**Product:** a desktop delta 3D printer, sold as a kit

**Who and why**
- Hobbyists, schools and small workshops who want to build their own printer and understand it.
- We are a specialist maker selling through dealers, so the kit must travel well and take common spares.

**What it must do**
- Print 1.75 mm filament in a space 180 mm across and 240 mm tall, up to the rim.
- Keep two filaments loaded and print either through one nozzle without reloading by hand.
- Print at 100 mm/s anywhere in that space, in layers from 0.1 mm.
- Heat the nozzle to 240 °C and the bed's heater to 110 °C.
- Find the height of its own bed.
- Print from a memory card or over USB, with its own display.

**Limits**
- At most 450 mm wide, 400 mm deep and 800 mm tall, with everything fitted.
- At most 8 kg without supply and spools.
- 12 V from a separate supply; 200 W.
- Indoor use, up to 35 °C.
- One failed power switch must not let a heater run away.

**Must fit**
- Common M6 nozzles.
- Hot ends with the usual groove mount: 16 mm collar, groove 12 mm across and 6 mm high.

**Building and service**
- The customer builds it on a table with hand tools. Pressing, gluing and soldering are done by us.
- Fuses and plugs can be reached without taking the machine apart.

**Business**
- 2,000 kits a year.
- A cheap product: cost decides between solutions that both work.
- We are a small metal and plastics shop that also fits circuit boards. We can pay for small moulds only, for parts up to 120 mm, and for no extrusion dies of our own.

# The design

**What the brief asks of the motion**

The hardest point is the rim opposite a tower, 90 mm off centre. The rods lie flattest there, and the carriage must outrun the nozzle. The rim next to a tower sets the height, because that tower's rods stand almost upright.

**Design decisions**

1. **Rods of 230 mm, towers of 700 mm.** Measured toward a tower, the upper joints sit 131.5 mm from the centre and the lower ones 21 mm from the nozzle, a difference of 110.5 mm.
   - At the far rim a rod must span 110.5 + 90 = 200.5 mm, so a 200 mm rod cannot reach.
   - A 280 mm rod stands 50 mm taller beside a tower and would cut the build height there from 272 to 222 mm.
   - With 230 mm the far rods still rise 113 mm, or 29° above level.

2. **Towers that are also the rails.** Stock 20 mm aluminium V-slot profile needs no die of ours.
   - Separate linear rails would run more stiffly, but they add three costly bought parts and still need a frame behind them.
   - Steel tube of 20 x 20 x 2 mm would weigh 4.26 m x 1.13 kg/m = 4.8 kg, against 2.0 kg for the profile. That takes the machine past 8 kg. A thinner tube would be light enough, but it has no slots for wheels and nuts.

3. **One corner moulding, used nine times.** Two corners, one turned over, hold each drive motor between them and make a base 61 mm high. A special tall base corner would need a second, deeper mould.
   - The corner is about 86 mm wide, inside our mould limit.
   - Its socket has 0.3 mm of side play, so that towers slide in. Two undrafted ribs, 16 mm long, wedge into the tower's slot when its screw is tightened, and set it upright.

4. **Belts, not screws.** At the far rim 100 mm/s at the nozzle asks 100 x 200.5 / 112.7 = 178 mm/s of the carriage.
   - An 8 mm lead screw would turn at over 1,300 rpm, where a stepper on 12 V has little torque left.
   - A 20-tooth pulley moves a 2 mm pitch belt 40 mm a turn, so the motor needs 267 rpm.
   - At 3,200 microsteps a turn, one step is 0.0125 mm, an eighth of the thinnest layer.
   - The motor holds 0.4 N m, which is 63 N at the belt; I count on 40 N running. Beside a tower one carriage lifts itself and nearly all of the head, about 0.4 kg or 4 N. The rest is for acceleration and friction.

5. **Carriages on four acetal wheels.** The wheels are 24 mm across and stand 42 mm apart across the tower, 52 mm along it.
   - The belt runs 31 mm from the tower's centre and the ball joints 28.5 mm, so with the rods upright 40 N tilts the carriage fore and aft with 40 x 2.5 = 100 N mm. The belt is also held 6.4 mm off the middle, which adds 40 x 6.4 = 256 N mm sideways. At the far rim the sloping rods pull inward with up to 71 N, 12 mm above the carriage's middle, or about 850 N mm; the play under that is to be tested.
   - Two wheels sit on eccentric spacers with 0.5 mm of throw, which take out play.
   - The wheel washer bears on about 37 mm² of plate round the spacer's hole. A bolt load of 3 kN gives 82 MPa on average, against 193 MPa yield.

6. **Ball links on steel rods.** Bought nylon links with steel balls cost little. Each ball is clamped on a brass insert that stands 0.5 mm proud, so the screw's preload does not creep away in nylon.

7. **Feeders on the frame.** A feeder motor weighs 0.35 kg. Two on the head would add 0.7 kg to a head of about 0.15 kg.
   - They hang one above the other on the front left tower and push filament through PTFE tubes.
   - At 0.25 N m, and 5.5 mm from the shaft to the filament's near side, each motor can push with 45 N as long as its teeth grip. A spring-loaded lever pinches with about 40 N.
   - A splitter on the head joins the two paths. The idle filament is drawn back above the junction.

8. **A hot end that keeps its heat.** The steel heat break is necked to 2.8 mm round a 2 mm bore.
   - It leaks 16 W/m K x 3.0 mm² x 190 K / 2 mm = 4.6 W.
   - Left at 6 mm it would leak 38 W, nearly all of the 40 W heater.
   - A finned sink with its own fan takes the leak. The blower stands edgewise to pass the belts.
   - An inductive probe beside the nozzle finds the bed, its face 1.8 mm above the tip.

9. **A bed on springs.** The bed is a 3 mm aluminium disc, 220 mm across, with a 100 W foil beneath.
   - From 25 to 110 °C it takes about 23 kJ, nearly four minutes before losses. A 120 W foil would save about 40 s, but take the machine to 204 W.
   - Its radius at the screws grows 0.2 mm, so it floats on six springs of 17 N each. Its screws also level it.
   - A cork mat shields the electronics below.

10. **Electronics upside down in the base.** The main board hangs under the cover with sockets and fuses facing down, open from the underside.
    - A 50 mm fan draws air through the gap between the beams and across the motor drivers.
    - The nozzle heater sits between two switches, either of which cuts it off. The bed has one switch and a thermal fuse.
   - A hand switch rated for 20 A DC sits in the supply's 12 V lead, screwed to the upper left beam beside the inlet. The button by the knob can't cut a bed heater whose transistor has failed shut, and someone could be burnt.

11. **Leads kept off the wheels.** End-switch wires run inside the towers' bores. The head's loom climbs the front right tower in two clips, which take the pull off the plugs, and then hangs free to the head.

**How the pieces are made**

- *Moulded, glass-filled nylon:* corners (18,000 a year), carriage blocks, effector, fan duct, blower spout, display brackets. The switch mounts are ABS. Cored openings have draft. Slides form the corners' outside and the holes through nose and motor wall; the holes in their wings are drilled in a jig.
- *Sawn profile:* three towers, nine beams.
- *Laser-cut:* carriage plates, cover, bed, hot end clamp, acrylic faceplate. The feeder and blower brackets are also bent once. None needs a mould or die of its own.
- *Turned:* wheels, idlers, spacers, heat sink, heat break, nozzle, drive wheels, bushes, knob. The seats for paired bearings are cut in one chucking.
- *Milled:* feeder bodies, levers and splitter, from flat aluminium.
- *Others:* rods cut and threaded from stainless wire, heater block sawn from flat bar and drilled, springs coiled, two circuit boards fitted by us.
- *Bought:* motors, belts, pulleys, bearings, ball links, fans, heaters, sensors, driver modules, display module, hand switch, couplings, fasteners.

**Order of assembly**

1. Screw the lowest triangle together on a flat plate and fit the base fan.
2. Stand the towers in it, clamp them and bolt on the three drive motors.
3. Lower the second triangle onto the motors' pilots. Clamp the towers before tightening the motor screws.
4. Roll the carriages on from above, slide in the remaining nuts, and fit the top triangle with its idlers.
5. Fit the end switches and thread the belts. Tension them with a screw on each tower's end, then clamp the top corners.
6. Fit cover, main board, display, hand switch and bed.
7. Build the head and hang it on the six rods.
8. Fit feeders, tubes and loom. Trim the home heights and level the bed.

For service, the main board comes out downward once its plugs are pulled and four screws undone.

**Check against the brief**

| Target | Verdict |
|---|---|
| 180 mm across, 240 mm tall | Met: 200 mm across, 272 mm tall at the rim beside a tower |
| Two filaments, one nozzle | Provided for, with clean changes to be tested; 1.75 mm filament has bores of 2 mm or more; the spools stand beside the machine, and each change wastes some filament as the nozzle is purged |
| 100 mm/s everywhere | Motion met by calculation: 178 mm/s of the carriage's 300 mm/s; melting and feeding at that rate to be tested |
| Layers from 0.1 mm | Step is fine enough; print quality to be tested |
| 240 °C nozzle, 110 °C bed heater | To be tested |
| Finds its bed | To be tested |
| Card, USB, display | Provided for on the two boards; to be tested with the firmware |
| 450 x 400 x 800 mm | Met with the head in the middle: about 405 x 327 x 703 mm with feeders, knob and loom; the swing of loom and tubes at the ends of travel to be tested |
| 8 kg | Met by estimate: 6.5 kg |
| 12 V, 200 W | Near the limit, and not yet shown: by calculation about 15.3 A, or 184 W, with both heaters and four motors at full, and 198 W if both heaters draw a tenth more; a 20 A supply covers it. The draw is to be measured, and the bed heater throttled if it passes 200 W |
| Room at 35 °C | Driver cooling to be tested |
| One failed switch | Provided for in the circuit; to be tested |
| M6 nozzles, groove mount | Met: the heater block is tapped M6, and seat and clamp fit the 16 mm collar and 12 x 6 mm groove |
| Hand tools | Met, with the reservation below; pressing, gluing and soldering stay with us |
| Plugs and fuses in reach | Met at the main board, from the underside with the machine tipped over |
| Small moulds, no dies | Met: the largest moulding, the corner, is 86 mm against 120 mm, and the profile is stock |
| Cheap, at 2,000 kits a year | Not costed; parts, moulds and labour must be priced before release |
| Travels well, common spares | Spares met: NEMA 17 motors, GT2 belts, 623 and 625 bearings; packing for the 700 mm towers has yet to be designed and drop-tested |

**Trade-offs and open points**

- The motor screws and half of the beam screws, 30 in all, lie in walled corner pockets. They need a ball-end driver held at about 20°.
- The steppers run without encoders, so a lost step goes unnoticed until the next homing. The lower travel limit exists only in firmware, and there are no brakes. This stays open: the force of a nozzle driven into the bed must be worked out, and the motor current cut if it is too high.
- The ball links are dry and open to dust, and will wear.
- There is no true emergency stop. The button by the knob resets the controller, which disables drivers and heaters; the hand switch cuts all 12 V power. Whether the hot head then sinks, having no brakes, has to be tested; if it does, the drives need them.

design.py (build123d, millimetres) builds the pieces and their assembly, and ends with product, the parts list, where each made piece names the folder of its shop programs. Its other words: bodies: what moves as one, the first standing still; joins: how the copies of a body hold; joints: a tree, each at 0 in the pose drawn; stops: copies that meet at the end of a range; loops: pins that close a linkage; couples: gears, screws, belts and cables; followers: pushed along until they touch; springs: their two ends; cables: drawn only; order: each copy with the way it comes from, and how far; show: about six seconds of the product at work; yearly: how many are made in a year; spec: the ratings, loads, sizes and flows of such a product; drives: what moves each axis; tools: tool points with their payload; tolerances: datums, sizes and fits that matter, by piece. Part 1 of 3:

FILE: design.py
"""Linear delta 3D printer with roller carriages, a heated bed and two feeders for one nozzle."""
import math

from build123d import *


# ---------------------------------------------------------------- frame
PROFILE = 20
SLOT = [(4.5, 10), (3.1, 8.6), (3.1, 8.2), (5.5, 8.2), (5.5, 6.6), (2.8, 3.9)]  # one flank, from the face inward
PROFILE_BORE, PROFILE_EDGE = 4.2, 1
FACE, KEY, KEY_ROOT = PROFILE / 2, 1.4, SLOT[0][0] - 0.1  # a key fills the slot's V
TOWER_R, TOWER_LENGTH = 160, 700
WIRE_HOLE, WIRE_HOLE_Z = 4, 30  # the switch wires run in the tower's bore, out of the wheels' way
BEAM_R, BEAM_LENGTH = 97, 240
THIRDS = (0, 120, 240)  # towers A (back), B (front left) and C (front right)

# corner, about the tower's axis with +y outward
WALL, WING, WING_SCREWS, WING_TIP = 3.5, 55, (8, 46), 3
WING_KEY, SOCKET_LEAD, PILOT_PLAY = (16, 38), 0.6, 0.05
NOSE, NOSE_SEAT = 13.4, 13.2
SOCKET_PLAY, SOCKET_WALL = 0.3, 14  # the screw draws the tower against the socket's outer wall
RIB_H, RIB_GAP, RIB_CRUSH, RIB_LENGTH = 1, 6.1, 0.06, 16  # and onto two ribs there, which wedge into its slot's V and set it upright
MOTOR_WALL, MOTOR_WALL_T = -46.5, 3
CELL_FLOOR, GUSSET_T, JACK_RIB = 3, 2.4, 5
PAD_D, PAD_H, PADS = 4, 0.3, (((18.5, -0.5), CELL_FLOOR), ((6.5, -17.3), GUSSET_T))  # ejector pads, and the webs that they stand on
CORE_HOLE, CORE_HOLE_D = (28, -42), 3.2
JACK_Y, JACK_BOSS, JACK_CORE = -10, 6, 2.2  # a screw on the tower's end draws the top corner up against the belt; the tower screw then clamps it
MOTOR_HOLE_Z = -5
DRAFT, SHUT_OFF = 0.5, 3  # of moulded walls, and of faces where the mould's halves meet
M3_CLEAR, M4_CLEAR, M5_CLEAR = 3.4, 4.5, 5.2
M4_WASHER = (4.3, 9, 0.8)  # ISO 7089

# stepper motor, NEMA 17
MOTOR, MOTOR_LENGTH, MOTOR_CAPS = 42, 47, (8, 9)
MOTOR_BOLTS, MOTOR_PILOT, MOTOR_TAPPED = 31, 22, 4.5
SHAFT, SHAFT_OUT, SHAFT_FLAT = 5, 24, 2
MOTOR_LOCKS, MOTOR_LOCK = 12, (0.8, 1, 0.8)  # a row of notches along each side of the stack, where the laminations lock
MOTOR_PLUG = (0, -27, -43)
BASE_H = MOTOR_BOLTS + 2 * (FACE + MOTOR_HOLE_Z) + PROFILE
MOTOR_Z = BASE_H / 2
TAKE_UP = 2  # the stroke that the tension screws have left
LEVELS = (FACE, BASE_H - FACE, TOWER_LENGTH - TAKE_UP - FACE)

# belt drive, GT2
BELT_Y, BELT_W, BELT_BACK, BELT_T = -31, 6, 0.63, 1.38
PULLEY_TEETH, BELT_PITCH, PULLEY_R = 20, 2, 6.11
PULLEY_HUB, PULLEY_FACE, PULLEY_D = 7.5, 7, 16
PULLEY_AT = BELT_Y - MOTOR_WALL - PULLEY_HUB - PULLEY_FACE / 2
IDLER_D, IDLER_W, IDLER_FLANGE, IDLER_GAP = 18, 8.5, 0.8, 12
IDLER_SPACER = (IDLER_GAP - IDLER_W) / 2
B623, B625 = (3, 10, 4, 5.2, 5.24), (5, 16, 5, 8.5, 8.54)  # bore, outside, width, over the inner ring, inside the shields; balls left out
SHIM3, SHIM5, BOLT_SHIM = (3.1, 5, 0.5), (5.1, 8, 1), 0.5
IDLER_SEAT, WHEEL_SEAT = B623[1] - 0.01, B625[1] - 0.08  # press fits in aluminium and in acetal
IDLER_LIP, LEAD_IN = 8.8, 0.3

# carriage: x across, y up, z toward the middle of the machine, from the plate's inner face
CARRIAGE_Z = 419
PLATE_Y = -16.5
PLATE_W, PLATE_H, PLATE_T, WAIST_W, WAIST_H = 60, 72, 5, 29, 32
PRELOAD = 0.06  # the eccentric spacers press the tyres into the tower's slots
WHEEL_X, WHEEL_Y = 21 - PRELOAD, 26
WHEEL_D, WHEEL_W, WHEEL_TREAD, WHEEL_LIP = 24, 10.2, 7, 14
WHEEL_FLANK, WHEEL_STACK = (WHEEL_W - WHEEL_TREAD) / 2, 2 * B625[2] + SHIM5[2]
SPACER_D, SPACER_LAND = 10, 8
SPACER_H = -PLATE_Y - PLATE_T - WHEEL_STACK / 2
COLLAR_D, COLLAR_H, COLLAR_BORE, COLLAR_LEAD, LAND_H, THROW = 7.2, 4.5, 5.1, 0.3, 1, 0.5
COLLAR_HOLE = 7.3  # drilled, and inside the nut's flats, so that the washer bears all round
BLOCK_W, BLOCK_H, BLOCK_T, BLOCK_WALL, RAIL_TOP = 27, 36, 10, 2.5, 18
BLOCK_SCREWS, BLOCK_PILOT = (4, -12), (2.25, 8.5)
PEGS, PEG_HOLE, PEG_PLAY, PEG_H = ((-7, 15.5), (-7, -15.5)), 3, 0.05, 2.5  # they keep the two balls level
POST_X, POST_Y, POST_R, GATE_Y = 3.15, 4, 2.2, 12.5  # for the ends of the belt
RAIL_END, BLOCK_PARTING = BLOCK_H / 2 - 0.5, BLOCK_T - BLOCK_WALL
BALL_Y, BALL_Z = 12, 12
LUG_X, LUG = 9.2, 9  # the back of the belt's return strand passes at 7.5
TRIM_X, TRIM_Z, TRIM_TOP, TRIM_SCREW = 4, 4.5, 42, 30

# rods
ROD, PAIR, EFFECTOR_R = 230, 49, 21
ROD_D, ROD_THREAD, ROD_END_CHAMFER = 4, 10, 0.4
BALL_D, BALL_W, EYE_D, EYE_W, LINK_LENGTH, LINK_D = 7, 7, 10, 2.8, 18, 7
ROD_STOCK = ROD - 2 * (LINK_LENGTH - ROD_THREAD + 1)
INSERT_D, INSERT_LENGTH, INSERT_PROUD = 4, 5.7, 0.5  # M3 heat-set insert; the ball is clamped on the brass alone
INSERT_IN, INSERT_WELL = INSERT_LENGTH - INSERT_PROUD, (3, 5.3)
HORN_ROOT, HORN_TIP, HORN_CHAMFER = 8, 7.2, 0.6
HORN_END = (PAIR - BALL_W) / 2 - INSERT_PROUD
JOINT_R = TOWER_R + PLATE_Y - BALL_Z
SPAN = JOINT_R - EFFECTOR_R
RISE = math.sqrt(ROD**2 - SPAN**2)
EFFECTOR_Z = CARRIAGE_Z + BALL_Y - RISE

# end switch, on the tower's inner face under the top corner
SWITCH_SEAT_Z, SWITCH_UP, SWITCH_HOLES = 665.5, 7, 9.5
MOUNT_W, MOUNT_T, MOUNT_H, MOUNT_BELOW = 16, 3.5, 7.8, 4.5
SWITCH_W, SWITCH_T, SWITCH_ABOVE, SWITCH_BELOW, SWITCH_REACH = 19.8, 6.4, 2.9, 7.3, 8.6
SWITCH_TRAVEL, SWITCH_TERMINALS = 1, 8

# head, from the middle of the effector
EFFECTOR_T, BAR_W, HORN_WINDOW = 6, 8.2, (2.5, 2)
HEAD_SCREW_R, PROBE_R = 14.5, 22
NECK_D, NECK_H, GROOVE_D, GROOVE_H = 16, 3.7, 12, 6  # E3D V6 groove mount
FIN_D, FIN_ROOT, FIN_T, FIN_PITCH, FIN_FIRST, FINS = 22, 10, 1, 2.5, 16.5, 10
SINK_LENGTH = FIN_FIRST + (FINS - 1) * FIN_PITCH + FIN_T
NECK_PROUD = 0.2  # of its seat, so that the clamp squeezes the collar
SINK_TOP = NECK_H - NECK_PROUD - EFFECTOR_T / 2
CLAMP_T, M6, M6_CHAMFER = 5, 6, 0.6
CLAMP_Z = SINK_TOP - NECK_H - CLAMP_T
BREAK_COLD, BREAK_NECK, BREAK_HOT, BREAK_NECK_D, MELT_BORE = 12, 2, 5, 2.8, 2
HEATER_BLOCK, HEATER_BLOCK_X, HEATER_BLOCK_TURN = (23, 16, 12), -9, 90  # its short end faces the probe
HEATER_AT, THERMISTOR_AT = (8.5, -5), (-6, -6.5)
CARTRIDGE, THERMISTOR, SOCK_T = (6, 20), (3, 15), 1.5
CARTRIDGE_END, THERMISTOR_END = HEATER_BLOCK[1] / 2 - CARTRIDGE[1], -9  # where their leads start
HEATER_TOP = SINK_TOP - SINK_LENGTH - BREAK_NECK
NOZZLE_THREAD, NOZZLE_AF, NOZZLE_HEX, NOZZLE_CONE, NOZZLE_BORE = 7.5, 7, 3, 2, 0.4
NOZZLE_LENGTH = NOZZLE_THREAD + NOZZLE_HEX + NOZZLE_CONE
NOZZLE_Z = HEATER_TOP - BREAK_HOT - NOZZLE_LENGTH
SPLITTER_W, SPLITTER_T, SPLITTER_H, SPLITTER_FOOT, SPLITTER_ANGLE, SPLITTER_MEET = 23, 12, 45, 4, 10, 10
SPLITTER_WAIST, BRANCH_BORE, STEM_BORE, TIE_Z = 17, 2.5, 2.8, 14
LINER_BORE, LINER_IN = 4.1, 2
FAN, FAN_T, FAN_HOLES = 30, 10, 24
FAN_TURN, FAN_X = 30, 14.5
TONGUE_X, TONGUE = 12.3, (2, 4, 6)
FAN_Z = SINK_TOP - FIN_FIRST - 3.5 * FIN_PITCH - FIN_T / 2
BLOWER_TURN, BLOWER_AT = 150, (33, FAN_T / 2, -29.5)  # edgewise, so that it passes the belts at the bed's rim
BLOWER_FOOT, BLOWER_SCREWS, BLOWER_SHEET, BLOWER_HOLE = (12.5, 25.5, -6.5), [(16, -2.7), (22, -2.7)], 2, 2.4
OUTLET_W, SPOUT_MOUTH, SPOUT_WALL, SPOUT_BEND, SPOUT_PEG = 20, 3.5, 1.2, 6, (2.1, 4)
SPOUT_FLOOR, SPOUT_ROOF, SPOUT_CLEAR = 10, 24, 2  # the jet leaves between these slopes, and passes under the sock to the nozzle's tip
PROBE_D, PROBE_LENGTH, PROBE_GAP = 8, 55, 1.8

# feeder: x toward the tower, y up, z along the shaft, from the bracket's outer face
FEEDER_OUT, FEEDER_ZS = 38, (384, 308)
ANGLE_T, ANGLE_R, ANGLE_W, ANGLE_LEG, ANGLE_SCREWS = 2, 1.5, 44, 50, 13
ANGLE_CORNER, ANGLE_PILOT = 3, MOTOR_PILOT + 0.3
FEEDER_FLOOR, FEEDER_T, GRIP_UNDER, GRIP_END = 3, 13.5, 4, -45.5
BAR_Y, NOSE_X, NOSE_Y, LEVER_BAR_Y, LEVER_STEM = 11.5, 2, 6.5, -12, 8
FILAMENT_X, FILAMENT_Z = 6.3, 9
FUNNEL_D, FUNNEL_ANGLE = 4.5, 60  # leads the filament into the body while the lever is squeezed
PINCH_X, PINCH_SEAT = 11.9, 6.5
LEVER_Z, LEVER_OPENS = 3.5, 6
BUSH_D, BUSH_BORE, BUSH_FLANGE, BUSH_LENGTH = 4.92, 3.2, (8, 0.5), 10.7
DRIVE_MODULE, DRIVE_TEETH, DRIVE_LENGTH, DRIVE_Z, DRIVE_SET = 0.4, 26, 11, 1.5, 3
SPRING_X, SPRING_Z, SPRING_D, SPRING_WIRE, SPRING_FREE = -27, 8.7, 7.6, 0.9, 31
SPRING_FITTED = BAR_Y - LEVER_BAR_Y
COUPLING_H = 10

# bed and base cover
COVER_T, COVER_R, EAR_X, EAR_Y, COVER_SCREW_X = 4, 109.5, 66.5, 104, 61
BED_D, BED_T, BED_SCREW_R, BED_SCREW_TURN = 220, 3, 105, 78
BED_GAP, FOIL_D, FOIL_T, FOIL_PAD, MAT_T = 6, 196, 0.3, (24, 16, 3), 3
BED_SPRING_D, BED_SPRING_WIRE, BED_SPRING_FREE = 7, 0.8, 9  # the bed floats on six of them, and is levelled by its screws
BED_Z = BASE_H + COVER_T + BED_GAP
PRINT_R = 100

# loom and filament tubes
LOOM, TUBE, TIE_W, TIE_T = 7, 4, 2.5, 1
CLIP_ZS, CLIP_X, CLIP_W, CLIP_T = (125, 320), -11, 10, 1.3  # two P-clips hold the loom on tower C's outer face, where no wheel comes
CLIP_WASHER = (4.3, 12, 1)  # ISO 7093; spans the slot's mouth
WRAP_PITCH, WRAP_SEAM = 12, 0.8  # the loom's spiral wrap

# main board, hung under the cover with its sockets and fuses facing down
PCB_T, PIN = 1.6, 2.54
MAIN_SIZE, MAIN_HOLES, MAIN_SHIFT, MAIN_TURN, STANDOFF = (88, 130), (79, 121), -20, 240, 25
MAIN_APRON = 20  # reaches between the two base beams, and brings inlet and USB socket out to their face
PLUGS = {"inlet": (-17, -69), "usb": (20, -71.5), "bed": (-38, -35.5), "bed sensor": (-39, -24.5), "switch B": (-39, -15), "feeder 1": (-39, 7), "feeder 2": (-39, 31),
         "switch A": (39, -38), "motor A": (39, -22), "motor B": (39, 2), "motor C": (39, 26), "switch C": (39, 48),
         "heater": (-26, 59), "fan": (-14, 60), "blower": (-4, 60), "nozzle sensor": (8, 60), "probe": (20, 60), "base fan": (30.5, 60), "display": (10, 45)}
DRIVER_X, DRIVER_HEADER, DRIVER_CHIP, DRIVER_SINK = 24, 2.5, (5, 5, 0.9), (9, 9, 12)
DRIVER_SPOTS = {name: (math.copysign(DRIVER_X, PLUGS[name][0]), PLUGS[name][1]) for name in ("motor A", "motor B", "motor C", "feeder 1", "feeder 2")}
BOARD_HOLE, BOARD_CORNER = 3.2, 2

# base fan, on the lower right-hand beam: it draws room air through the gap between the beams and blows it across the drivers
BASE_FAN, BASE_FAN_HOLES, BASE_FAN_X, BASE_FAN_SPACER = 50, 40, 10, (4.3, 12, 5)

# hand switch for the 12 V, on the outside of the upper left-hand beam, beside the inlet
HAND_SWITCH_X, HAND_SWITCH_HOLES, HAND_SWITCH_EAR, HAND_SWITCH_CASE, HAND_SWITCH_ROCKER = 62, 50, 3, (36, 22, 30), (20, 12, 3)

# display: x across, y up the faceplate, z out of it
DISPLAY_AT, DISPLAY_LEAN = (0, -132.5, 35), 17
FACEPLATE, FACEPLATE_T = (152, 60), 5
BRACKET_XS, DISPLAY_SCREW_YS = (-72, 72), (23, -17)
DISPLAY_SCREWS = [(x, y) for x in BRACKET_XS for y in DISPLAY_SCREW_YS]
DISPLAY_GAP, LCD_GAP = 8, 4
CARRIER_Z = -FACEPLATE_T - DISPLAY_GAP
LCD_X, LCD_PCB, LCD_HOLES, BEZEL, BEZEL_H, LCD_VIEW = -12.5, (98, 60), (93, 55), (97, 40), 8.9, (76, 26)  # 20 x 4 character module
KNOB_AT, KNOB_D, KNOB_H, KNOB_Z, KNOB_BORE, KNOB_SET = (63, 14), 14, 16, 6, 12, 4
SKIRT_D, SKIRT_H = 16, 1.5
ENCODER_SHAFT = 30  # EC11, from the board
ENCODER_PINS, PIN_HOLE, PIN_LENGTH = [(-7.5, 2.5), (-7.5, 0), (-7.5, -2.5), (7, 2.5), (7, -2.5)], 1, 3.5  # the last two are its push switch's
BUTTON_AT, BUTTON_WINDOW = (52, -15), (7, 5)
RIBBON_AT, CARD_AT = (-5, -4), (-62, 3.5)
BRACKET_W, BRACKET_ARM, BRACKET_REACH = 9.5, 3.5, (9, -21)
RELIEF_H, RELIEF_WALL = 11, 2.8  # the bracket's seat is cut back behind the encoder, for its pins and their solder

UP, DOWN = (Align.CENTER, Align.CENTER, Align.MIN), (Align.CENTER, Align.CENTER, Align.MAX)
CUT = Mode.SUBTRACT
PITCH = {2: 0.4, 2.5: 0.45, 3: 0.5, 4: 0.7, 5: 0.8, 6: 1}


# ---------------------------------------------------------------- helpers
def sin(degrees):
    return math.sin(math.radians(degrees))


def cos(degrees):
    return math.cos(math.radians(degrees))


def tan(degrees):
    return math.tan(math.radians(degrees))


def turn(xy, degrees):
    return (xy[0] * cos(degrees) - xy[1] * sin(degrees), xy[0] * sin(degrees) + xy[1] * cos(degrees))


def at(origin, z_dir, x_dir=None):
    """The place at origin whose z points along z_dir."""
    return Plane(origin=origin, x_dir=x_dir, z_dir=z_dir).location


def point(place, *xyz):
    return [round(v, 4) for v in (place * Pos(*(xyz or (0, 0, 0)))).position]


def way(place, *xyz):
    return [round(v, 6) for v in (place * Pos(*xyz)).position - place.position]


def both_sides(half):
    return half + [(-x, y) for x, y in reversed(half) if abs(x) > 1e-9]


def outline(points, plane=Plane.XY):
    """A sketch through (x, y) or (x, y, corner radius)."""
    area = sum(a[0] * b[1] - b[0] * a[1] for a, b in zip(points, points[1:] + points[:1]))
    with BuildSketch(plane) as sketch:
        Polygon(*[p[:2] for p in (points if area > 0 else points[::-1])], align=None)
        for x, y, radius in (p for p in points if len(p) == 3):
            fillet(sketch.vertices().sort_by_distance((x, y, 0))[0], radius)
    return sketch.sketch


def section(points):
    """Half the section of a round piece, as (radius, z)."""
    return outline(points, Plane.XZ)


def hole(start, along, d, depth, **more):
    return {"at": list(start), "along": list(along), "d": d, "depth": depth, **more}


def tapped(start, along, size, thread, depth=None, pitch=None):
    fine = {"pitch": pitch} if pitch else {}
    pitch = pitch or PITCH[size]
    return hole(start, along, round(size - pitch, 2), depth or thread + 2 * pitch, tap=size, tap_depth=thread, **fine)


def drill(holes):
    """Cuts drilled, tapped and countersunk holes, with the drill's point, from the piece in hand."""
    for h in holes:
        r, wide = h.get("ream", h["d"]) / 2, h.get("tap", 0) / 2
        mouth = [(wide, 0), (wide, -h["tap_depth"]), (r, -h["tap_depth"])] if wide else [(r, 0)]
        if sink := h.get("countersink", 0) / 2:
            mouth = [(sink, 0), (r, r - sink)]
        bore = revolve(section([(0, 0), *mouth, (r, -h["depth"]), (0, -h["depth"] - r / tan(59))]), Axis.Z, mode=Mode.PRIVATE)
        add(at(h["at"], [-v for v in h["along"]]) * bore, mode=CUT)


def tapered(sketch, height, angle):
    """Prisms that stand on z = 0 and narrow upward by the draft angle."""
    prisms = [Solid.extrude(face, (0, 0, height)) for face in sketch.faces()]
    return [prism.draft([f for f in prism.faces() if abs(f.normal_at().Z) < 0.5], Plane.XY, angle) for prism in prisms]


def drafted(sketch, height, angle=DRAFT):
    """Extrudes both ways from the parting, narrowing toward each end."""
    halves = tapered(sketch, height / 2, angle)
    add(halves + [half.mirror(Plane.XY) for half in halves])


def cored(sketch, height, web=0):
    """Cores openings from both faces, narrowing toward the parting, and leaves a web there."""
    cores = [core.moved(Pos(0, 0, -height / 2)) for core in tapered(sketch, (height - web) / 2, DRAFT)]
    add(cores, mode=CUT)
    add([core.mirror(Plane.XY) for core in cores], mode=CUT)


def core_pin(tip, length):
    """Stands on z = 0 and narrows by the draft to its tip."""
    return Solid.make_cone(tip / 2 + length * tan(DRAFT), tip / 2, length)


def ring(bore, outside, length):
    with BuildPart() as part:
        Cylinder(outside / 2, length, align=UP)
        Cylinder(bore / 2, length, align=UP, mode=CUT)
    return part.part


def turned(points):
    with BuildPart() as part:
        revolve(section(points), Axis.Z)
    return part.part


# ---------------------------------------------------------------- frame
def profile_section():
    with BuildSketch() as sketch:
        RectangleRounded(PROFILE, PROFILE, PROFILE_EDGE)
        with PolarLocations(0, 4):
            add(outline(both_sides(SLOT)), mode=CUT)
        Circle(PROFILE_BORE / 2, mode=CUT)
    return sketch.sketch


PROFILE_CORE = 2 * SLOT[-1][1]
TOWER_HOLES = [hole((PROFILE_CORE / 2, 0, z), (-1, 0, 0), WIRE_HOLE, PROFILE_CORE + 0.5, countersink=WIRE_HOLE + 1) for z in (WIRE_HOLE_Z, TOWER_LENGTH - WIRE_HOLE_Z)]


def make_tower():
    with BuildPart() as part:
        extrude(profile_section(), TOWER_LENGTH)
        drill(TOWER_HOLES)
    return part.part


def make_beam():
    with BuildPart() as part:
        extrude(profile_section(), BEAM_LENGTH / 2, both=True)
    return part.part


def wing(along, out):
    """A point of the corner, measured from the right-hand beam's end and from its inner face."""
    x, y = turn((along - BEAM_LENGTH / 2, BEAM_R - FACE + out), -60)
    return (x, y - TOWER_R)


def wing_x(y, out):
    """Where a face parallel to that beam crosses y."""
    return (BEAM_R - FACE + out - (y + TOWER_R) * sin(30)) / cos(30)


SHOULDER = wing(0, PROFILE)
NOSE_R = (SHOULDER[0] ** 2 + (NOSE - SHOULDER[1]) ** 2) / (2 * (NOSE - SHOULDER[1]))
IDLER_BOSSES = (BELT_Y - IDLER_GAP / 2, BELT_Y + IDLER_GAP / 2)
CORNER_HOLES = [tapped((0, IDLER_BOSSES[1], 0), (0, 1, 0), 3, 9.5), tapped((0, JACK_Y, FACE), (0, 0, -1), 3, 12.5),
                *[hole((side * wing(s, 0)[0], wing(s, 0)[1], 0), (-side * cos(30), -sin(30), 0), M4_CLEAR, WALL + 0.2) for s in WING_SCREWS for side in (1, -1)]]


def corner_plan():
    half = [SHOULDER, wing(0, 0), wing(WING, 0), wing(WING + WALL * tan(1), -WALL), (wing_x(MOTOR_WALL, -WALL), MOTOR_WALL)]
    with BuildSketch() as sketch:
        with BuildLine():
            Polyline(*both_sides(half))
            ThreePointArc(SHOULDER, (0, NOSE), (-SHOULDER[0], SHOULDER[1]))
        make_face()
        fillet([v for v in sketch.vertices() if abs(v.Y - MOTOR_WALL) < 1e-6], 4)
    return sketch.sketch


def corner_cells():
    with BuildSketch() as sketch:
        root = (SOCKET_WALL, wing(-WALL, 0)[1] + (SOCKET_WALL - wing(-WALL, 0)[0]) * tan(30))
        for side in (1, -1):
            add(outline([(side * x, y) for x, y in (root, wing(-WALL, PROFILE), (SOCKET_WALL, NOSE + PROFILE))]))
        with Locations((0, NOSE - NOSE_R)):
            Circle(NOSE_R - WALL, mode=Mode.INTERSECT)
        fillet(sketch.vertices(), 0.6)
    return sketch.sketch


def corner_openings():
    """The tower's socket with its keys, and the belt pocket."""
    lean = FACE * tan(DRAFT)
    seat, inner = FACE + lean, MOTOR_WALL + MOTOR_WALL_T - lean
    side, key = seat + SOCKET_PLAY / 2, KEY_ROOT
    socket_half = [(side, seat), (side, key), (side - KEY, key - KEY), (side - KEY, KEY - key), (side, -key), (side, -seat - SOCKET_PLAY)]
    with BuildSketch() as sketch:
        add(outline([(hand * wing_x(y, lean - WALL), y, radius) for hand, y, radius in ((1, -SOCKET_WALL, 2), (-1, -SOCKET_WALL, 2), (-1, inner, 6), (1, inner, 6))]))
        with Locations((0, JACK_Y)):
            Circle(JACK_RIB, mode=CUT)
        add(outline(both_sides(socket_half)))
        with Locations((0, JACK_Y)):
            Circle(JACK_BOSS / 2 - lean, mode=CUT)
        with Locations(CORE_HOLE, (-CORE_HOLE[0], CORE_HOLE[1])):
            Circle(CORE_HOLE_D / 2 + lean)
        with Locations((0, JACK_Y)):
            Circle(JACK_CORE / 2 + lean)
    return sketch.sketch


def centring_ribs():
    """One for each flank of the tower's outer slot, with the nut's neck between them. They have no draft, and ramp in at both ends."""
    root, tip, flank = FACE + LEAD_IN, FACE - RIB_H, SLOT[0][0] + RIB_CRUSH - FACE
    half = RIB_LENGTH / 2
    with BuildPart() as part:
        for side in (1, -1):
            extrude(outline([(side * x, y) for x, y in ((RIB_GAP / 2, root), (RIB_GAP / 2, tip), (flank + tip, tip), (flank + root, root))]), FACE, both=True)
        extrude(outline([(tip, -half), (root, tip - root - half), (root, half + root - tip), (tip, half)], Plane.YZ), FACE, both=True, mode=Mode.INTERSECT)
    return part.part


# the cross holes that two of the slides form: (start, direction, diameter, depth)
NOSE_PINS = [((0, NOSE + 1, 0), (0, -1, 0), 8.4, NOSE + 1 - NOSE_SEAT), ((0, NOSE, 0), (0, -1, 0), M4_CLEAR, NOSE - FACE)]
INNER_PINS = [*[((x * MOTOR_BOLTS / 2, MOTOR_WALL, MOTOR_HOLE_Z), (0, 1, 0), M3_CLEAR, MOTOR_WALL_T + 0.2) for x in (-1, 1)],
              ((0, MOTOR_WALL, 0), (0, 1, 0), 5.8, MOTOR_WALL_T), ((0, MOTOR_WALL, 0), (0, 1, 0), 3.1, IDLER_BOSSES[0] - MOTOR_WALL)]


def corner_blank():
    """The corner without its cross holes."""
    with BuildPart() as part:
        extrude(corner_plan(), FACE, both=True, dir=(0, 0, 1))
        fillet(part.edges().filter_by(Plane.XY).group_by(Axis.Y)[0], WING_TIP)
        cored(corner_openings(), PROFILE)
        # both mouths of the socket lead the tower in
        for face in part.faces().filter_by(Plane.XY):
            chamfer(max(face.inner_wires(), key=lambda mouth: mouth.bounding_box().max.Y).edges(), SOCKET_LEAD)
        cored(corner_cells(), PROFILE, CELL_FLOOR)
        add(centring_ribs())
        # a key on each wing lies in the beam's slot, between the two nuts
        with BuildSketch(mode=Mode.PRIVATE) as key:
            Rectangle(WING_KEY[1] - WING_KEY[0], 2 * KEY_ROOT)
        x, y = wing(sum(WING_KEY) / 2, 0)
        with Locations(*[at((side * x, y, 0), (side * cos(30), sin(30), 0), (side * sin(30), -cos(30), 0)) for side in (1, -1)]):
            add(tapered(key.sketch, KEY, 45))
        # idler bosses and their gussets
        inner, outer = IDLER_BOSSES
        with Locations(at((0, outer, 0), (0, 1, 0))):
            Cylinder(3, -SOCKET_WALL - outer + 0.5, align=UP)
        with Locations(at((0, inner, 0), (0, -1, 0))):
            Cylinder(3.5, inner - MOTOR_WALL - MOTOR_WALL_T + 0.5, align=UP)
        drafted(outline(both_sides([(12.5, 0.5 - SOCKET_WALL), (13.8, -15.7), (2, outer + 0.2)])), GUSSET_T, 1)
        drafted(outline(both_sides([(2.5, inner - 0.2), (11, MOTOR_WALL + MOTOR_WALL_T - 0.5)])), GUSSET_T, 1)
        for (x, y), web in PADS:
            with Locations((x, y), (-x, y)):
                Cylinder(PAD_D / 2, web + 2 * PAD_H)
        # the motor's pilot lies in this notch, and sets the two base corners apart
        with Locations(at((0, MOTOR_WALL, MOTOR_HOLE_Z - MOTOR_BOLTS / 2), (0, 1, 0))):
            Cylinder(MOTOR_PILOT / 2 + PILOT_PLAY, MOTOR_WALL_T + 0.2, align=UP, mode=CUT)
    return part.part


def corner_moulding():
    with BuildPart() as part:
        add(corner_blank())
        for start, along, d, depth in NOSE_PINS + INNER_PINS:
            with Locations(at(start, along)):
                Cylinder(d / 2, depth, align=UP, mode=CUT)
    return part.part


def make_corner():
    with BuildPart() as part:
        add(corner_moulding())
        drill(CORNER_HOLES)
    return part.part


def bearing_seats(seat, width, lip, lip_w):
    """The bore of a wheel for two bearings, from its upper face to its lower."""
    r = seat / 2
    half = [(r + LEAD_IN, width / 2), (r, width / 2 - LEAD_IN), (r, lip_w / 2), (lip / 2, lip_w / 2)]
    return half + [(x, -z) for x, z in reversed(half)]


def make_idler():
    half = [(IDLER_D / 2, -IDLER_W / 2), (IDLER_D / 2, IDLER_FLANGE - IDLER_W / 2), (PULLEY_R, IDLER_FLANGE - IDLER_W / 2)]
    return turned(bearing_seats(IDLER_SEAT, IDLER_W, IDLER_LIP, SHIM3[2]) + half + [(r, -z) for r, z in reversed(half)])


def make_idler_spacer():
    return ring(SHIM3[0], SHIM3[1], IDLER_SPACER)


def make_switch_mount():
    with BuildPart() as part:
        with BuildSketch() as base:
            with Locations((0, (SWITCH_UP + 3 - MOUNT_BELOW) / 2)):
                RectangleRounded(MOUNT_W, SWITCH_UP + 3 + MOUNT_BELOW, 2)
        extrude(base.sketch, MOUNT_T, taper=1)
        with BuildSketch(Plane.XY.offset(MOUNT_T)) as bosses:
            with Locations((0, SWITCH_UP)):
                with GridLocations(SWITCH_HOLES, 0, 2, 1):
                    Circle(2.5)
                Rectangle(SWITCH_HOLES, 2)
        extrude(bosses.sketch, MOUNT_H - MOUNT_T, taper=1)
        with BuildSketch() as key:
            with Locations((0, SWITCH_UP + 0.5)):
                Rectangle(6, 3)
        extrude(key.sketch, -1.5, taper=1)
        add(core_pin(M4_CLEAR, MOUNT_T), mode=CUT)
        with Locations((0, SWITCH_UP)), GridLocations(SWITCH_HOLES, 0, 2, 1):
            add(core_pin(1.65, MOUNT_H), mode=CUT)
    return part.part


# ---------------------------------------------------------------- carriage and rods
def plate_sketch():
    ear = [(WAIST_W / 2, WAIST_H / 2, 3), (PLATE_W / 2, WAIST_H / 2, 4), (PLATE_W / 2, PLATE_H / 2, 4)]
    side = [(x, -y, r) for x, y, r in reversed(ear)] + ear
    with BuildSketch() as sketch:
        add(outline(side + [(-x, -y, r) for x, y, r in side]))
        with Locations((-WHEEL_X, WHEEL_Y), (-WHEEL_X, -WHEEL_Y)):
            Circle((M5_CLEAR + 0.1) / 2, mode=CUT)
        with Locations(*[(0, y) for y in BLOCK_SCREWS]):
            Circle(1.8, mode=CUT)
    return sketch.sketch


PLATE_HOLES = [*[hole((x, y, PLATE_T), (0, 0, -1), PEG_HOLE - 0.2, PLATE_T + 2, ream=PEG_HOLE) for x, y in PEGS],
               *[hole((WHEEL_X, side * (WHEEL_Y - THROW), PLATE_T), (0, 0, -1), COLLAR_HOLE, PLATE_T + 1) for side in (1, -1)]]


def make_carriage_plate():
    with BuildPart() as part:
        extrude(plate_sketch(), PLATE_T)
        drill(PLATE_HOLES)
    return part.part


def horns(y, z):
    """Two cones that carry the balls of a pair of rods."""
    root, tip = BLOCK_W / 2 - 1, HORN_TIP / 2
    cone = revolve(section([(0, root), (HORN_ROOT / 2, root), (HORN_ROOT / 2, BLOCK_W / 2), (tip, HORN_END - HORN_CHAMFER), (tip - HORN_CHAMFER, HORN_END), (0, HORN_END)]), Axis.Z, mode=Mode.PRIVATE)
    return [at((0, y, z), (side, 0, 0), (0, 1, 0)) * cone for side in (1, -1)]


def insert_seat():
    """The insert stops on the shoulder; the well behind it takes the melt."""
    seat, well, depth, lean = INSERT_D / 2, INSERT_WELL[0] / 2, INSERT_WELL[1], tan(DRAFT)
    return turned([(0, 0), (seat, 0), (seat - INSERT_IN * lean, INSERT_IN), (well, INSERT_IN), (well - depth * lean, INSERT_IN + depth), (0, INSERT_IN + depth)])


BLOCK_TAPPED = [tapped((TRIM_X, BLOCK_H / 2, TRIM_Z), (0, -1, 0), 3, 9.5)]
HORN_PINS = [at((side * HORN_END, BALL_Y, BALL_Z), (-side, 0, 0)) * insert_seat() for side in (1, -1)]
SCREW_PINS = [Pos(0, y) * core_pin(*BLOCK_PILOT) for y in BLOCK_SCREWS]
GATE = (PULLEY_R - BELT_T - 0.05, PULLEY_R + BELT_BACK + 0.05)  # two belts, tooth in tooth


def block_moulding():
    with BuildPart() as part:
        with BuildSketch(Plane.XY.offset(BLOCK_PARTING)) as plan:
            RectangleRounded(BLOCK_W, BLOCK_H, 2)
        extrude(plan.sketch, -BLOCK_PARTING, taper=DRAFT)
        extrude(plan.sketch, BLOCK_WALL, taper=DRAFT)
        # cored from the back, round the bosses of screws and pegs and the trim screw's pad
        with BuildSketch() as room:
            RectangleRounded(BLOCK_W - 2 * BLOCK_WALL, BLOCK_H - 2 * BLOCK_WALL, 1)
            with Locations(*[(0, y) for y in BLOCK_SCREWS]):
                Circle(2.9, mode=CUT)
            with Locations(*PEGS):
                Circle(2, mode=CUT)
            with Locations((0, 2 - BLOCK_H / 2)):
                Rectangle(2, 4, mode=CUT)
            with Locations((TRIM_X, BLOCK_H / 2 - 3)):
                RectangleRounded(5.4, 6, 1, mode=CUT)
        add(tapered(room.sketch, BLOCK_PARTING, DRAFT), mode=CUT)
        # the upper peg locates the block; the lower one, flatted, only clocks it
        peg = (PEG_HOLE - PEG_PLAY) / 2
        with Locations(*PEGS):
            add(revolve(section([(0, 0), (peg, 0), (peg, LEAD_IN - PEG_H), (peg - LEAD_IN, -PEG_H), (0, -PEG_H)]), Axis.Z, mode=Mode.PRIVATE))
        with Locations(PEGS[1]), GridLocations(0, PEG_HOLE, 1, 2):
            Box(PEG_HOLE, 1, PEG_H, align=DOWN, mode=CUT)
        # lugs and horns
        with BuildSketch() as lugs:
            with Locations((0, BALL_Y)), GridLocations(BLOCK_W / 2 + LUG_X, 0, 2, 1):
                Rectangle(BLOCK_W / 2 - LUG_X, LUG)
        add([lug.moved(Pos(0, 0, BLOCK_PARTING)) for lug in tapered(lugs.sketch, BALL_Z + LUG / 2 - BLOCK_PARTING, DRAFT)])
        add(horns(BALL_Y, BALL_Z))
        # belt posts and gates
        with BuildSketch(Plane.XY.offset(BLOCK_T)) as front:
            with Locations((POST_X, POST_Y), (POST_X, -POST_Y)):
                Circle(POST_R)
            for side in (1, -1):
                with Locations((GATE[0] - BLOCK_WALL / 2, side * (GATE_Y + RAIL_END) / 2)):
                    RectangleRounded(BLOCK_WALL, RAIL_END - GATE_Y, 0.6)
            with Locations((GATE[1] + BLOCK_WALL / 2, 0)):
                RectangleRounded(BLOCK_WALL, 2 * RAIL_END, 0.6)
        extrude(front.sketch, RAIL_TOP - BLOCK_T, taper=DRAFT)
        add(SCREW_PINS + HORN_PINS, mode=CUT)
    return part.part


def make_carriage_block():
    with BuildPart() as part:
        add(block_moulding())
        drill(BLOCK_TAPPED)
    return part.part


def make_wheel():
    half = [(WHEEL_D / 2 - WHEEL_FLANK, -WHEEL_W / 2), (WHEEL_D / 2, -WHEEL_TREAD / 2)]
    return turned(bearing_seats(WHEEL_SEAT, WHEEL_W, WHEEL_LIP, SHIM5[2]) + half + [(r, -z) for r, z in reversed(half)])


def make_wheel_spacer():
    step = (SPACER_D - SPACER_LAND) / 2
    return turned([(M5_CLEAR / 2, 0), (SPACER_D / 2, 0), (SPACER_D / 2, SPACER_H - step), (SPACER_LAND / 2, SPACER_H), (M5_CLEAR / 2, SPACER_H)])


def make_eccentric_spacer():
    """About the collar's axis; the bolt passes THROW to one side."""
    with BuildPart() as part:
        with BuildSketch():
            RegularPolygon(SPACER_D / 2, 6, major_radius=False)
        extrude(amount=SPACER_H - LAND_H)
        Cylinder(COLLAR_D / 2, COLLAR_H, align=DOWN)
        chamfer(part.edges().sort_by(Axis.Z)[0], COLLAR_LEAD)
        with Locations((THROW, 0, 0)):
            Cylinder(SPACER_LAND / 2, SPACER_H, align=UP)
            Cylinder(COLLAR_BORE / 2, 4 * SPACER_H, mode=CUT)
    return part.part


def make_rod():
    end = [(ROD_D / 2 - ROD_END_CHAMFER, 0), (ROD_D / 2, ROD_END_CHAMFER)]
    return turned([(0, 0), *end, *[(r, ROD_STOCK - z) for r, z in reversed(end)], (0, ROD_STOCK)])


# ---------------------------------------------------------------- head
EFFECTOR_HOLES = [hole((*turn((side * HORN_END, EFFECTOR_R), a), 0), (*turn((-side, 0), a), 0), INSERT_D, INSERT_IN) for a in THIRDS for side in (1, -1)]


def effector_moulding():
    bar = [(BLOCK_W / 2, EFFECTOR_R - BAR_W / 2), (BLOCK_W / 2, EFFECTOR_R + BAR_W / 2)]
    with BuildPart() as part:
        with BuildSketch() as plan:
            add(outline([turn(p, a) for a in THIRDS for p in both_sides(bar)]))
            with PolarLocations(PROBE_R, 3, 30):
                Circle(PROBE_D / 2 + 1, mode=CUT)
        drafted(plan.sketch, EFFECTOR_T, 1)
        for a in THIRDS:
            add([Rot(0, 0, a) * horn for horn in horns(EFFECTOR_R, 0)])
        with BuildSketch() as windows:
            with PolarLocations(0, 3):
                add(outline([(3.2, 10.8, 1), (6.6, 22.5, 1), (-6.6, 22.5, 1), (-3.2, 10.8, 1)]))
            with PolarLocations(HEAD_SCREW_R, 6):
                Circle(M3_CLEAR / 2)
            Circle(3)
        cored(windows.sketch, EFFECTOR_T)
        # a window behind each insert cores the horn and takes the melt
        with BuildSketch() as wells:
            with PolarLocations(EFFECTOR_R, 3, 90), GridLocations(0, 2 * (HORN_END - INSERT_IN) - HORN_WINDOW[0], 1, 2):
                RectangleRounded(*HORN_WINDOW[::-1], 0.6)
        cored(wells.sketch, HORN_ROOT + 1)
        with Locations((0, 0, -EFFECTOR_T / 2)):
            Cone(NECK_D / 2 + 0.15, NECK_D / 2 + 0.15 - NECK_H * tan(DRAFT), NECK_H - NECK_PROUD, align=UP, mode=CUT)
    return part.part


def make_effector():
    with BuildPart() as part:
        add(effector_moulding())
        drill(EFFECTOR_HOLES)
    return part.part


CLAMP_TAPPED = [*[tapped((x, y, CLAMP_T), (0, 0, -1), 3, CLAMP_T + 1) for x, y in [(HEAD_SCREW_R, 0), (-HEAD_SCREW_R, 0), *[turn(p, BLOWER_TURN) for p in BLOWER_SCREWS]]],
                tapped((0, -PROBE_R, CLAMP_T), (0, 0, -1), PROBE_D, CLAMP_T + 2, pitch=1)]


def clamp_sketch():
    throat = GROOVE_D / 2 + 0.2
    with BuildSketch() as sketch:
        add(outline([(0, -PROBE_R - 13, 6.5), (20.5, 0.5, 4), (13, 12, 1), (throat, 12, 1), (throat, 0), (-throat, 0), (-throat, 12, 1), (-21.5, 17.5, 3), (-21.5, 2.2, 4)]))
        Circle(throat, mode=CUT)
        with PolarLocations(TONGUE_X - 0.4, 1, FAN_TURN):  # for the duct's tongue
            Rectangle(FAN, TONGUE[1] + 0.4, align=(Align.MIN, Align.CENTER), mode=CUT)
    return sketch.sketch


def make_hot_end_clamp():
    with BuildPart() as part:
        extrude(clamp_sketch(), CLAMP_T)
        drill(CLAMP_TAPPED)
    return part.part


SINK_COLLAR = NECK_H + GROOVE_H + 3
SINK_TAPPED = tapped((0, 0, -SINK_LENGTH), (0, 0, 1), 6, BREAK_COLD + 1.5)


def make_heat_sink():
    with BuildPart() as part:
        Cylinder(FIN_ROOT / 2, SINK_LENGTH, align=DOWN)
        Cylinder(NECK_D / 2, SINK_COLLAR, align=DOWN)
        with Locations((0, 0, -NECK_H - GROOVE_H)):
            add(ring(GROOVE_D, FIN_D, GROOVE_H), mode=CUT)
        with Locations(*[(0, 0, -FIN_FIRST - k * FIN_PITCH) for k in range(FINS)]):
            Cylinder(FIN_D / 2, FIN_T, align=DOWN)
        Cylinder(LINER_BORE / 2, SINK_LENGTH, align=DOWN, mode=CUT)
        drill([SINK_TAPPED])
    return part.part


BREAK_NOSE_D = 4.6  # the nose is tightened onto the cone at the end of the sink's hole
BREAK_IN = round(SINK_TAPPED["depth"] + (SINK_TAPPED["d"] - BREAK_NOSE_D) / 2 / tan(59), 2)
BREAK_THREAD_END, BREAK_LENGTH = (BREAK_HOT + BREAK_NECK + length for length in (BREAK_COLD, BREAK_IN))


def make_heat_break():
    r, tip = M6 / 2, M6 / 2 - M6_CHAMFER
    neck = [(r, BREAK_HOT), (BREAK_NECK_D / 2, BREAK_HOT), (BREAK_NECK_D / 2, BREAK_HOT + BREAK_NECK), (r, BREAK_HOT + BREAK_NECK)]
    nose = [(r, BREAK_THREAD_END - r + BREAK_NOSE_D / 2), (BREAK_NOSE_D / 2, BREAK_THREAD_END), (BREAK_NOSE_D / 2, BREAK_LENGTH)]
    return turned([(MELT_BORE / 2, 0), (tip, 0), (r, M6_CHAMFER), *neck, *nose, (MELT_BORE / 2, BREAK_LENGTH)])


HEATER_BLOCK_HOLES = [
    hole((HEATER_AT[0], -HEATER_BLOCK[1] / 2, HEATER_AT[1]), (0, 1, 0), 5.8, HEATER_BLOCK[1] + 2, ream=6.03),
    hole((THERMISTOR_AT[0], -HEATER_BLOCK[1] / 2, THERMISTOR_AT[1]), (0, 1, 0), 3.1, HEATER_BLOCK[1] + 1),
    tapped((0, 0, 0), (0, 0, -1), 6, HEATER_BLOCK[2] + 2),
    *[tapped((x, 0, -HEATER_BLOCK[2]), (0, 0, 1), 3, HEATER_BLOCK[2] + z - 0.1, HEATER_BLOCK[2] + z + 0.7) for x, z in (HEATER_AT, THERMISTOR_AT)]]


def make_heater_block():
    with BuildPart() as part:
        with Locations((HEATER_BLOCK_X, 0, 0)):
            Box(*HEATER_BLOCK, align=(Align.MIN, Align.CENTER, Align.MAX))
        drill(HEATER_BLOCK_HOLES)
    return part.part


def block_sock():
    """Open at the top, where two tabs hook over the block; slotted for the leads."""
    length, width, height = HEATER_BLOCK
    with BuildPart() as part:
        with BuildSketch():
            with Locations((HEATER_BLOCK_X + length / 2, 0)):
                RectangleRounded(length + 2 * SOCK_T, width + 2 * SOCK_T, SOCK_T)
        extrude(amount=-height - SOCK_T)
        with GridLocations(0, width + SOCK_T - 0.8, 1, 2):
            Box(6, SOCK_T + 0.8, 1, align=UP)
        with Locations((HEATER_BLOCK_X, 0, 0)):
            Box(*HEATER_BLOCK, align=(Align.MIN, Align.CENTER, Align.MAX), mode=CUT)
        Cylinder(NOZZLE_AF / 2 + 1, 2 * height, align=DOWN, mode=CUT)
        for (x, z), (d, _) in ((HEATER_AT, CARTRIDGE), (THERMISTOR_AT, THERMISTOR)):
            with Locations((x, 0, 0)):
                Box(d + 0.4, width, d / 2 + 0.2 - z, align=(Align.CENTER, Align.MAX, Align.MAX), mode=CUT)
    return part.part


NOZZLE_RELIEF, NOZZLE_TIP, NOZZLE_LAND = (4.6, 2), 1, 1.4


def make_nozzle():  # M6
    """Stands on its tip."""
    shoulder, relief = NOZZLE_CONE + NOZZLE_HEX, NOZZLE_RELIEF[0] / 2
    with BuildPart() as part:
        revolve(section([(0, 0), (NOZZLE_TIP / 2, 0), (NOZZLE_TIP / 2 + NOZZLE_CONE, NOZZLE_CONE), (relief, shoulder), (relief, shoulder + NOZZLE_RELIEF[1]), (M6 / 2, shoulder + NOZZLE_RELIEF[1]),
                         (M6 / 2, NOZZLE_LENGTH - M6_CHAMFER), (M6 / 2 - M6_CHAMFER, NOZZLE_LENGTH), (0, NOZZLE_LENGTH)]), Axis.Z)
        with BuildSketch(Plane.XY.offset(NOZZLE_CONE)):
            RegularPolygon(NOZZLE_AF / 2, 6, major_radius=False)
        extrude(amount=NOZZLE_HEX)
        drill([hole((0, 0, NOZZLE_LENGTH), (0, 0, -1), MELT_BORE, NOZZLE_LENGTH - NOZZLE_LAND), hole((0, 0, 0), (0, 0, 1), NOZZLE_BORE, NOZZLE_LAND)])
    return part.part


BRANCH, PORT_DEPTH = (SPLITTER_H - SPLITTER_MEET) * cos(SPLITTER_ANGLE), 8.5
PORTS = [Pos(0, 0, SPLITTER_MEET) * Rot(0, side * SPLITTER_ANGLE, 0) * Pos(0, 0, BRANCH) for side in (-1, 1)]
SPLITTER_HOLES = [
    *[tapped(point(port), way(port, 0, 0, -1), 6, 6.5, PORT_DEPTH) for port in PORTS],
    *[hole(point(port, 0, 0, -PORT_DEPTH), way(port, 0, 0, -1), BRANCH_BORE, round(BRANCH - PORT_DEPTH, 1)) for port in PORTS],
    hole((0, 0, 0), (0, 0, 1), LINER_BORE, LINER_IN), hole((0, 0, 0), (0, 0, 1), STEM_BORE, SPLITTER_MEET + 1),
    *[hole((x, 0, 0), (0, 0, 1), M3_CLEAR, SPLITTER_FOOT + 1) for x in (-HEAD_SCREW_R, HEAD_SCREW_R)]]


def splitter_sketch(plane=Plane.XZ):
    half = [(HEAD_SCREW_R + 4, 0), (HEAD_SCREW_R + 4, SPLITTER_FOOT), (SPLITTER_WAIST / 2, SPLITTER_FOOT, 3), (SPLITTER_WAIST / 2, SPLITTER_H - 16, 4), (SPLITTER_W / 2, SPLITTER_H - 11, 3),
            (SPLITTER_W / 2, SPLITTER_H - SPLITTER_W / 2 * tan(SPLITTER_ANGLE))]
    return outline(half + [(0, SPLITTER_H)] + [(-p[0], *p[1:]) for p in reversed(half)], plane)


def make_splitter():
    with BuildPart() as part:
        extrude(splitter_sketch(), SPLITTER_T / 2, both=True)
        drill(SPLITTER_HOLES)
    return part.part

DUCT_OPENING, DUCT_WRAP, DUCT_WALL = 25, 116, 1.5


def duct_mouth():
    """The opening behind the fan and the holes for its screws, which a slide forms."""
    with BuildPart() as part:
        with Locations(at((FAN_X, 0, 0), (-1, 0, 0), (0, 1, 0))):
            Cone(DUCT_OPENING / 2, DUCT_OPENING / 2 - 0.1, 6, align=UP)
            with GridLocations(FAN_HOLES, FAN_HOLES, 2, 2):
                Cylinder(0.9, 7, align=UP)
    return part.part


def make_fan_duct():
    """Clips round the fins, with the fan toward +x; the fan's screws then keep its arms from spreading."""
    grip, outer = FIN_D / 2, FIN_D / 2 + DUCT_WALL
    half = [(FAN_X + 0.3, FAN / 2), (FAN_X - 2.5, FAN / 2), turn((outer, 0), 100), (0, 0)]
    with BuildPart() as part:
        with BuildSketch() as plan:
            Circle(outer)
            add(outline(half + [(x, -y) for x, y in reversed(half[:-1])]))
            Circle(grip, mode=CUT)
            add(outline([(0, 0), turn((FAN, 0), DUCT_WRAP), (-FAN, 0), turn((FAN, 0), -DUCT_WRAP)]), mode=CUT)
            Rectangle(FAN_X - 2.5, 19, align=(Align.MIN, Align.CENTER), mode=CUT)
        drafted(plan.sketch, FAN)
        with Locations((FAN_X, 0, 0)):
            Box(FAN, 2 * FAN, 2 * FAN, align=(Align.MIN, Align.CENTER, Align.CENTER), mode=CUT)
        # a rib on each arm lies between two fins
        for side in (1, -1):
            extrude(outline([turn((r, 0), side * a) for r, a in ((grip - 0.8, 88), (grip + 0.5, 80), (grip + 0.5, 106), (grip - 0.8, 100))]), 0.65, both=True)
        # a tongue in the clamp's notch keeps the duct from turning
        with BuildSketch(Plane.XY.offset(FAN / 2)) as tongue:
            with Locations((TONGUE_X, 0)):
                Rectangle(*TONGUE[:2], align=(Align.MIN, Align.CENTER))
        extrude(tongue.sketch, TONGUE[2], taper=1)
        add(duct_mouth(), mode=CUT)
    return part.part


BLOWER = at(BLOWER_AT, (0, -1, 0), (0, 0, 1))  # x up, y toward the nozzle: the outlet faces down
BLOWER_BOLTS = [BLOWER * Pos(side * FAN_HOLES / 2, FAN_HOLES / 2, 0) for side in (1, -1)]
BLOWER_LEG = [(BLOWER_FOOT[0], -16), (17, -22, 3), (17, -46, 3), (21, NOZZLE_Z + SPOUT_CLEAR, 1), (45, -53, 7), (45, -42, 3), (BLOWER_FOOT[1], -18)]


def make_blower_bracket():
    """Its leg closes the spout's open side."""
    t, (x0, x1, y0), y = BLOWER_SHEET, BLOWER_FOOT, BLOWER_AT[1]
    with BuildPart() as part:
        angle = [(y0, CLAMP_Z), (y + t, CLAMP_Z, 2 * t), (y + t, CLAMP_Z - 3 * t), (y, CLAMP_Z - 3 * t), (y, CLAMP_Z - t, t), (y0, CLAMP_Z - t)]
        extrude(outline(angle, Plane.YZ.offset(x0)), x1 - x0)
        extrude(outline([(x0, CLAMP_Z - 3 * t), *BLOWER_LEG, (x1, CLAMP_Z - 3 * t)], Plane.XZ.offset(-y)), -t)
        with Locations(*[(*p, CLAMP_Z) for p in BLOWER_SCREWS]):
            Cylinder(M3_CLEAR / 2, t, align=DOWN, mode=CUT)
        with Locations(*BLOWER_BOLTS):
            Cylinder(BLOWER_HOLE / 2, t, align=DOWN, mode=CUT)
    return part.part


SPOUT_LIP, SPOUT_SIDE = NOZZLE_Z + SPOUT_CLEAR - BLOWER_AT[2], OUTLET_W / 2 + SPOUT_WALL


def spout_room():
    """The air's way from the blower's outlet round to the mouth, and the blower's own place under the spout's ears."""
    floor, side, lean = SPOUT_LIP + SPOUT_WALL, OUTLET_W / 2, FAN_T * tan(SHUT_OFF)
    roof, mouth = floor + SPOUT_MOUTH, SPOUT_SIDE + lean
    air = outline([(0, side), (roof + SPOUT_WALL * tan(SPOUT_ROOF), side), (roof - lean * tan(SPOUT_ROOF), mouth), (floor - lean * tan(SPOUT_FLOOR), mouth),
                   (floor + (SPOUT_SIDE + side) * tan(SPOUT_FLOOR), -side, SPOUT_BEND), (0, -side)])
    with BuildPart() as part:
        add(tapered(air, FAN_T, DRAFT))
        extrude(outline([(mouth, 0), (SPOUT_SIDE, FAN_T), (FAN, FAN_T), (FAN, 0)], Plane.YZ), FAN, both=True, mode=CUT)
        with BuildSketch(mode=Mode.PRIVATE) as seat:
            Rectangle(FAN + 2 * lean, FAN + 2 * lean)
        add(tapered(seat.sketch, FAN_T, SHUT_OFF))
    return part.part


def make_blower_spout():
    """About the blower's axis. Two ears lie on the blower's face: one under its screw, one with a peg in its other hole."""
    ear = -FAN_HOLES / 2
    plan = outline([(ear, SPOUT_SIDE), (SPOUT_LIP, SPOUT_SIDE), (SPOUT_LIP + 2 * SPOUT_SIDE * tan(SPOUT_FLOOR), -SPOUT_SIDE, SPOUT_BEND + SPOUT_WALL), (ear, -SPOUT_SIDE)])
    room = spout_room()
    with BuildPart() as part:
        add(tapered(plan, FAN_T + SPOUT_WALL, DRAFT))
        add(room, mode=CUT)
        with Locations((ear, 0, FAN_T)), GridLocations(0, FAN_HOLES, 1, 2):
            Cylinder(2.8, SPOUT_WALL, align=UP)
        with Locations((ear, -ear, FAN_T)):
            Cylinder(BLOWER_HOLE / 2, SPOUT_WALL, align=UP, mode=CUT)
        with Locations(Pos(ear, ear, FAN_T) * Rot(180, 0, 0)):
            add(core_pin(*SPOUT_PEG))
    return part.part


# ---------------------------------------------------------------- feeder
HALF_BOLTS = MOTOR_BOLTS / 2
PIVOT = (HALF_BOLTS, -HALF_BOLTS)
FLANGE_X = FEEDER_OUT - FACE
FINGER = (10.5, 15.5, 8)  # the lever's finger: its flanks, and the centre of its round tip


def make_feeder_bracket():
    t = ANGLE_T
    angle = [(-ANGLE_W / 2, 0), (FLANGE_X, 0, ANGLE_R + t), (FLANGE_X, -ANGLE_LEG), (FLANGE_X - t, -ANGLE_LEG), (FLANGE_X - t, -t, ANGLE_R), (-ANGLE_W / 2, -t)]
    with BuildPart() as part:
        extrude(outline(angle, Plane.XZ), ANGLE_W / 2, both=True)
        ends = part.edges().filter_by(Axis.Z).group_by(Axis.X)[0] + part.edges().filter_by(Axis.X).group_by(Axis.Z)[0]
        fillet(ends, ANGLE_CORNER)
        Cylinder(ANGLE_PILOT / 2, t, align=DOWN, mode=CUT)
        with GridLocations(MOTOR_BOLTS, MOTOR_BOLTS, 2, 2):
            Cylinder(M3_CLEAR / 2, t, align=DOWN, mode=CUT)
        with Locations(*[at((FLANGE_X, y, -FACE), (1, 0, 0)) for y in (-ANGLE_SCREWS, ANGLE_SCREWS)]):
            Cylinder(M4_CLEAR / 2, t, align=DOWN, mode=CUT)
    return part.part


EDGE = MOTOR / 2
GRIP_TOP = [(EDGE, EDGE, 3), (-EDGE + 1, EDGE, 2), (-EDGE - 2, 18.5, 3), (-38, 18.5, 6), (-41, EDGE - 1, 2), (GRIP_END, EDGE - 1, 2), (GRIP_END, BAR_Y, 2)]
FEEDER_PLAN = GRIP_TOP + [(-EDGE, BAR_Y, 3), (-EDGE, -EDGE, 3), (EDGE, -EDGE, 3)]
FEEDER_BAR = GRIP_TOP + [(NOSE_X, BAR_Y, 3), (NOSE_X, NOSE_Y, 1), (FINGER[0], NOSE_Y), (FINGER[0], BAR_Y, 3), (18, BAR_Y, 3), (18, NOSE_Y), (EDGE, NOSE_Y)]
FEEDER_BORE, FEEDER_COUNTERBORE, M3_SINK = 14, (6, 3.2), 6.8
FUNNEL_DEPTH = FUNNEL_D / 2 / tan(FUNNEL_ANGLE / 2)
FEEDER_HOLES = [tapped((FILAMENT_X, EDGE, FILAMENT_Z), (0, -1, 0), 6, 6.5), hole((FILAMENT_X, EDGE, FILAMENT_Z), (0, -1, 0), 2.2, EDGE - NOSE_Y + 0.5),
                tapped((SPRING_X, BAR_Y, SPRING_Z), (0, 1, 0), 3, 4.8, 5.6)]


def make_feeder_body():
    with BuildPart() as part:
        extrude(outline(FEEDER_PLAN), FEEDER_FLOOR)
        extrude(outline(FEEDER_BAR), FEEDER_T)
        with Locations((-EDGE, 0, 0)):
            Box(MOTOR, 2 * MOTOR, GRIP_UNDER, align=(Align.MAX, Align.CENTER, Align.MIN), mode=CUT)
        Cylinder(FEEDER_BORE / 2, FEEDER_FLOOR, align=UP, mode=CUT)
        with Locations((HALF_BOLTS, HALF_BOLTS, FEEDER_T), (-HALF_BOLTS, HALF_BOLTS, FEEDER_T)):
            CounterBoreHole(M3_CLEAR / 2, FEEDER_COUNTERBORE[0] / 2, FEEDER_COUNTERBORE[1])
        drill([hole((*PIVOT, FEEDER_FLOOR), (0, 0, -1), M3_CLEAR, FEEDER_FLOOR), hole((-HALF_BOLTS, -HALF_BOLTS, FEEDER_FLOOR), (0, 0, -1), M3_CLEAR, FEEDER_FLOOR, countersink=M3_SINK)])
        drill(FEEDER_HOLES)
        with Locations(at((FILAMENT_X, NOSE_Y, FILAMENT_Z), (0, 1, 0))):
            Cone(FUNNEL_D / 2, 0, FUNNEL_DEPTH, align=UP, mode=CUT)
    return part.part


LEVER_PLAN = [(GRIP_END, LEVER_BAR_Y, 2), (GRIP_END, 1 - EDGE, 2), (-41, 1 - EDGE, 2), (-38, -19, 6), (-4, -19, 6), (0, -EDGE, 4), (EDGE, -EDGE, 5.5), (EDGE, -11, 4), (FINGER[1], 2, 8),
              (FINGER[1], FINGER[2] + 2.5, 2.4), (FINGER[0], FINGER[2] + 2.5, 2.4), (FINGER[0], 4, 3), (LEVER_STEM, 1, 3), (LEVER_STEM, LEVER_BAR_Y, 3)]
LEVER_STEP, LEVER_EYE = -6.5, 5
LEVER_HOLES = [hole((FILAMENT_X, -EDGE, FILAMENT_Z), (0, 1, 0), 2.2, 13, countersink=3.5), tapped((SPRING_X, LEVER_BAR_Y, SPRING_Z), (0, -1, 0), 3, 4.8, 5.6)]
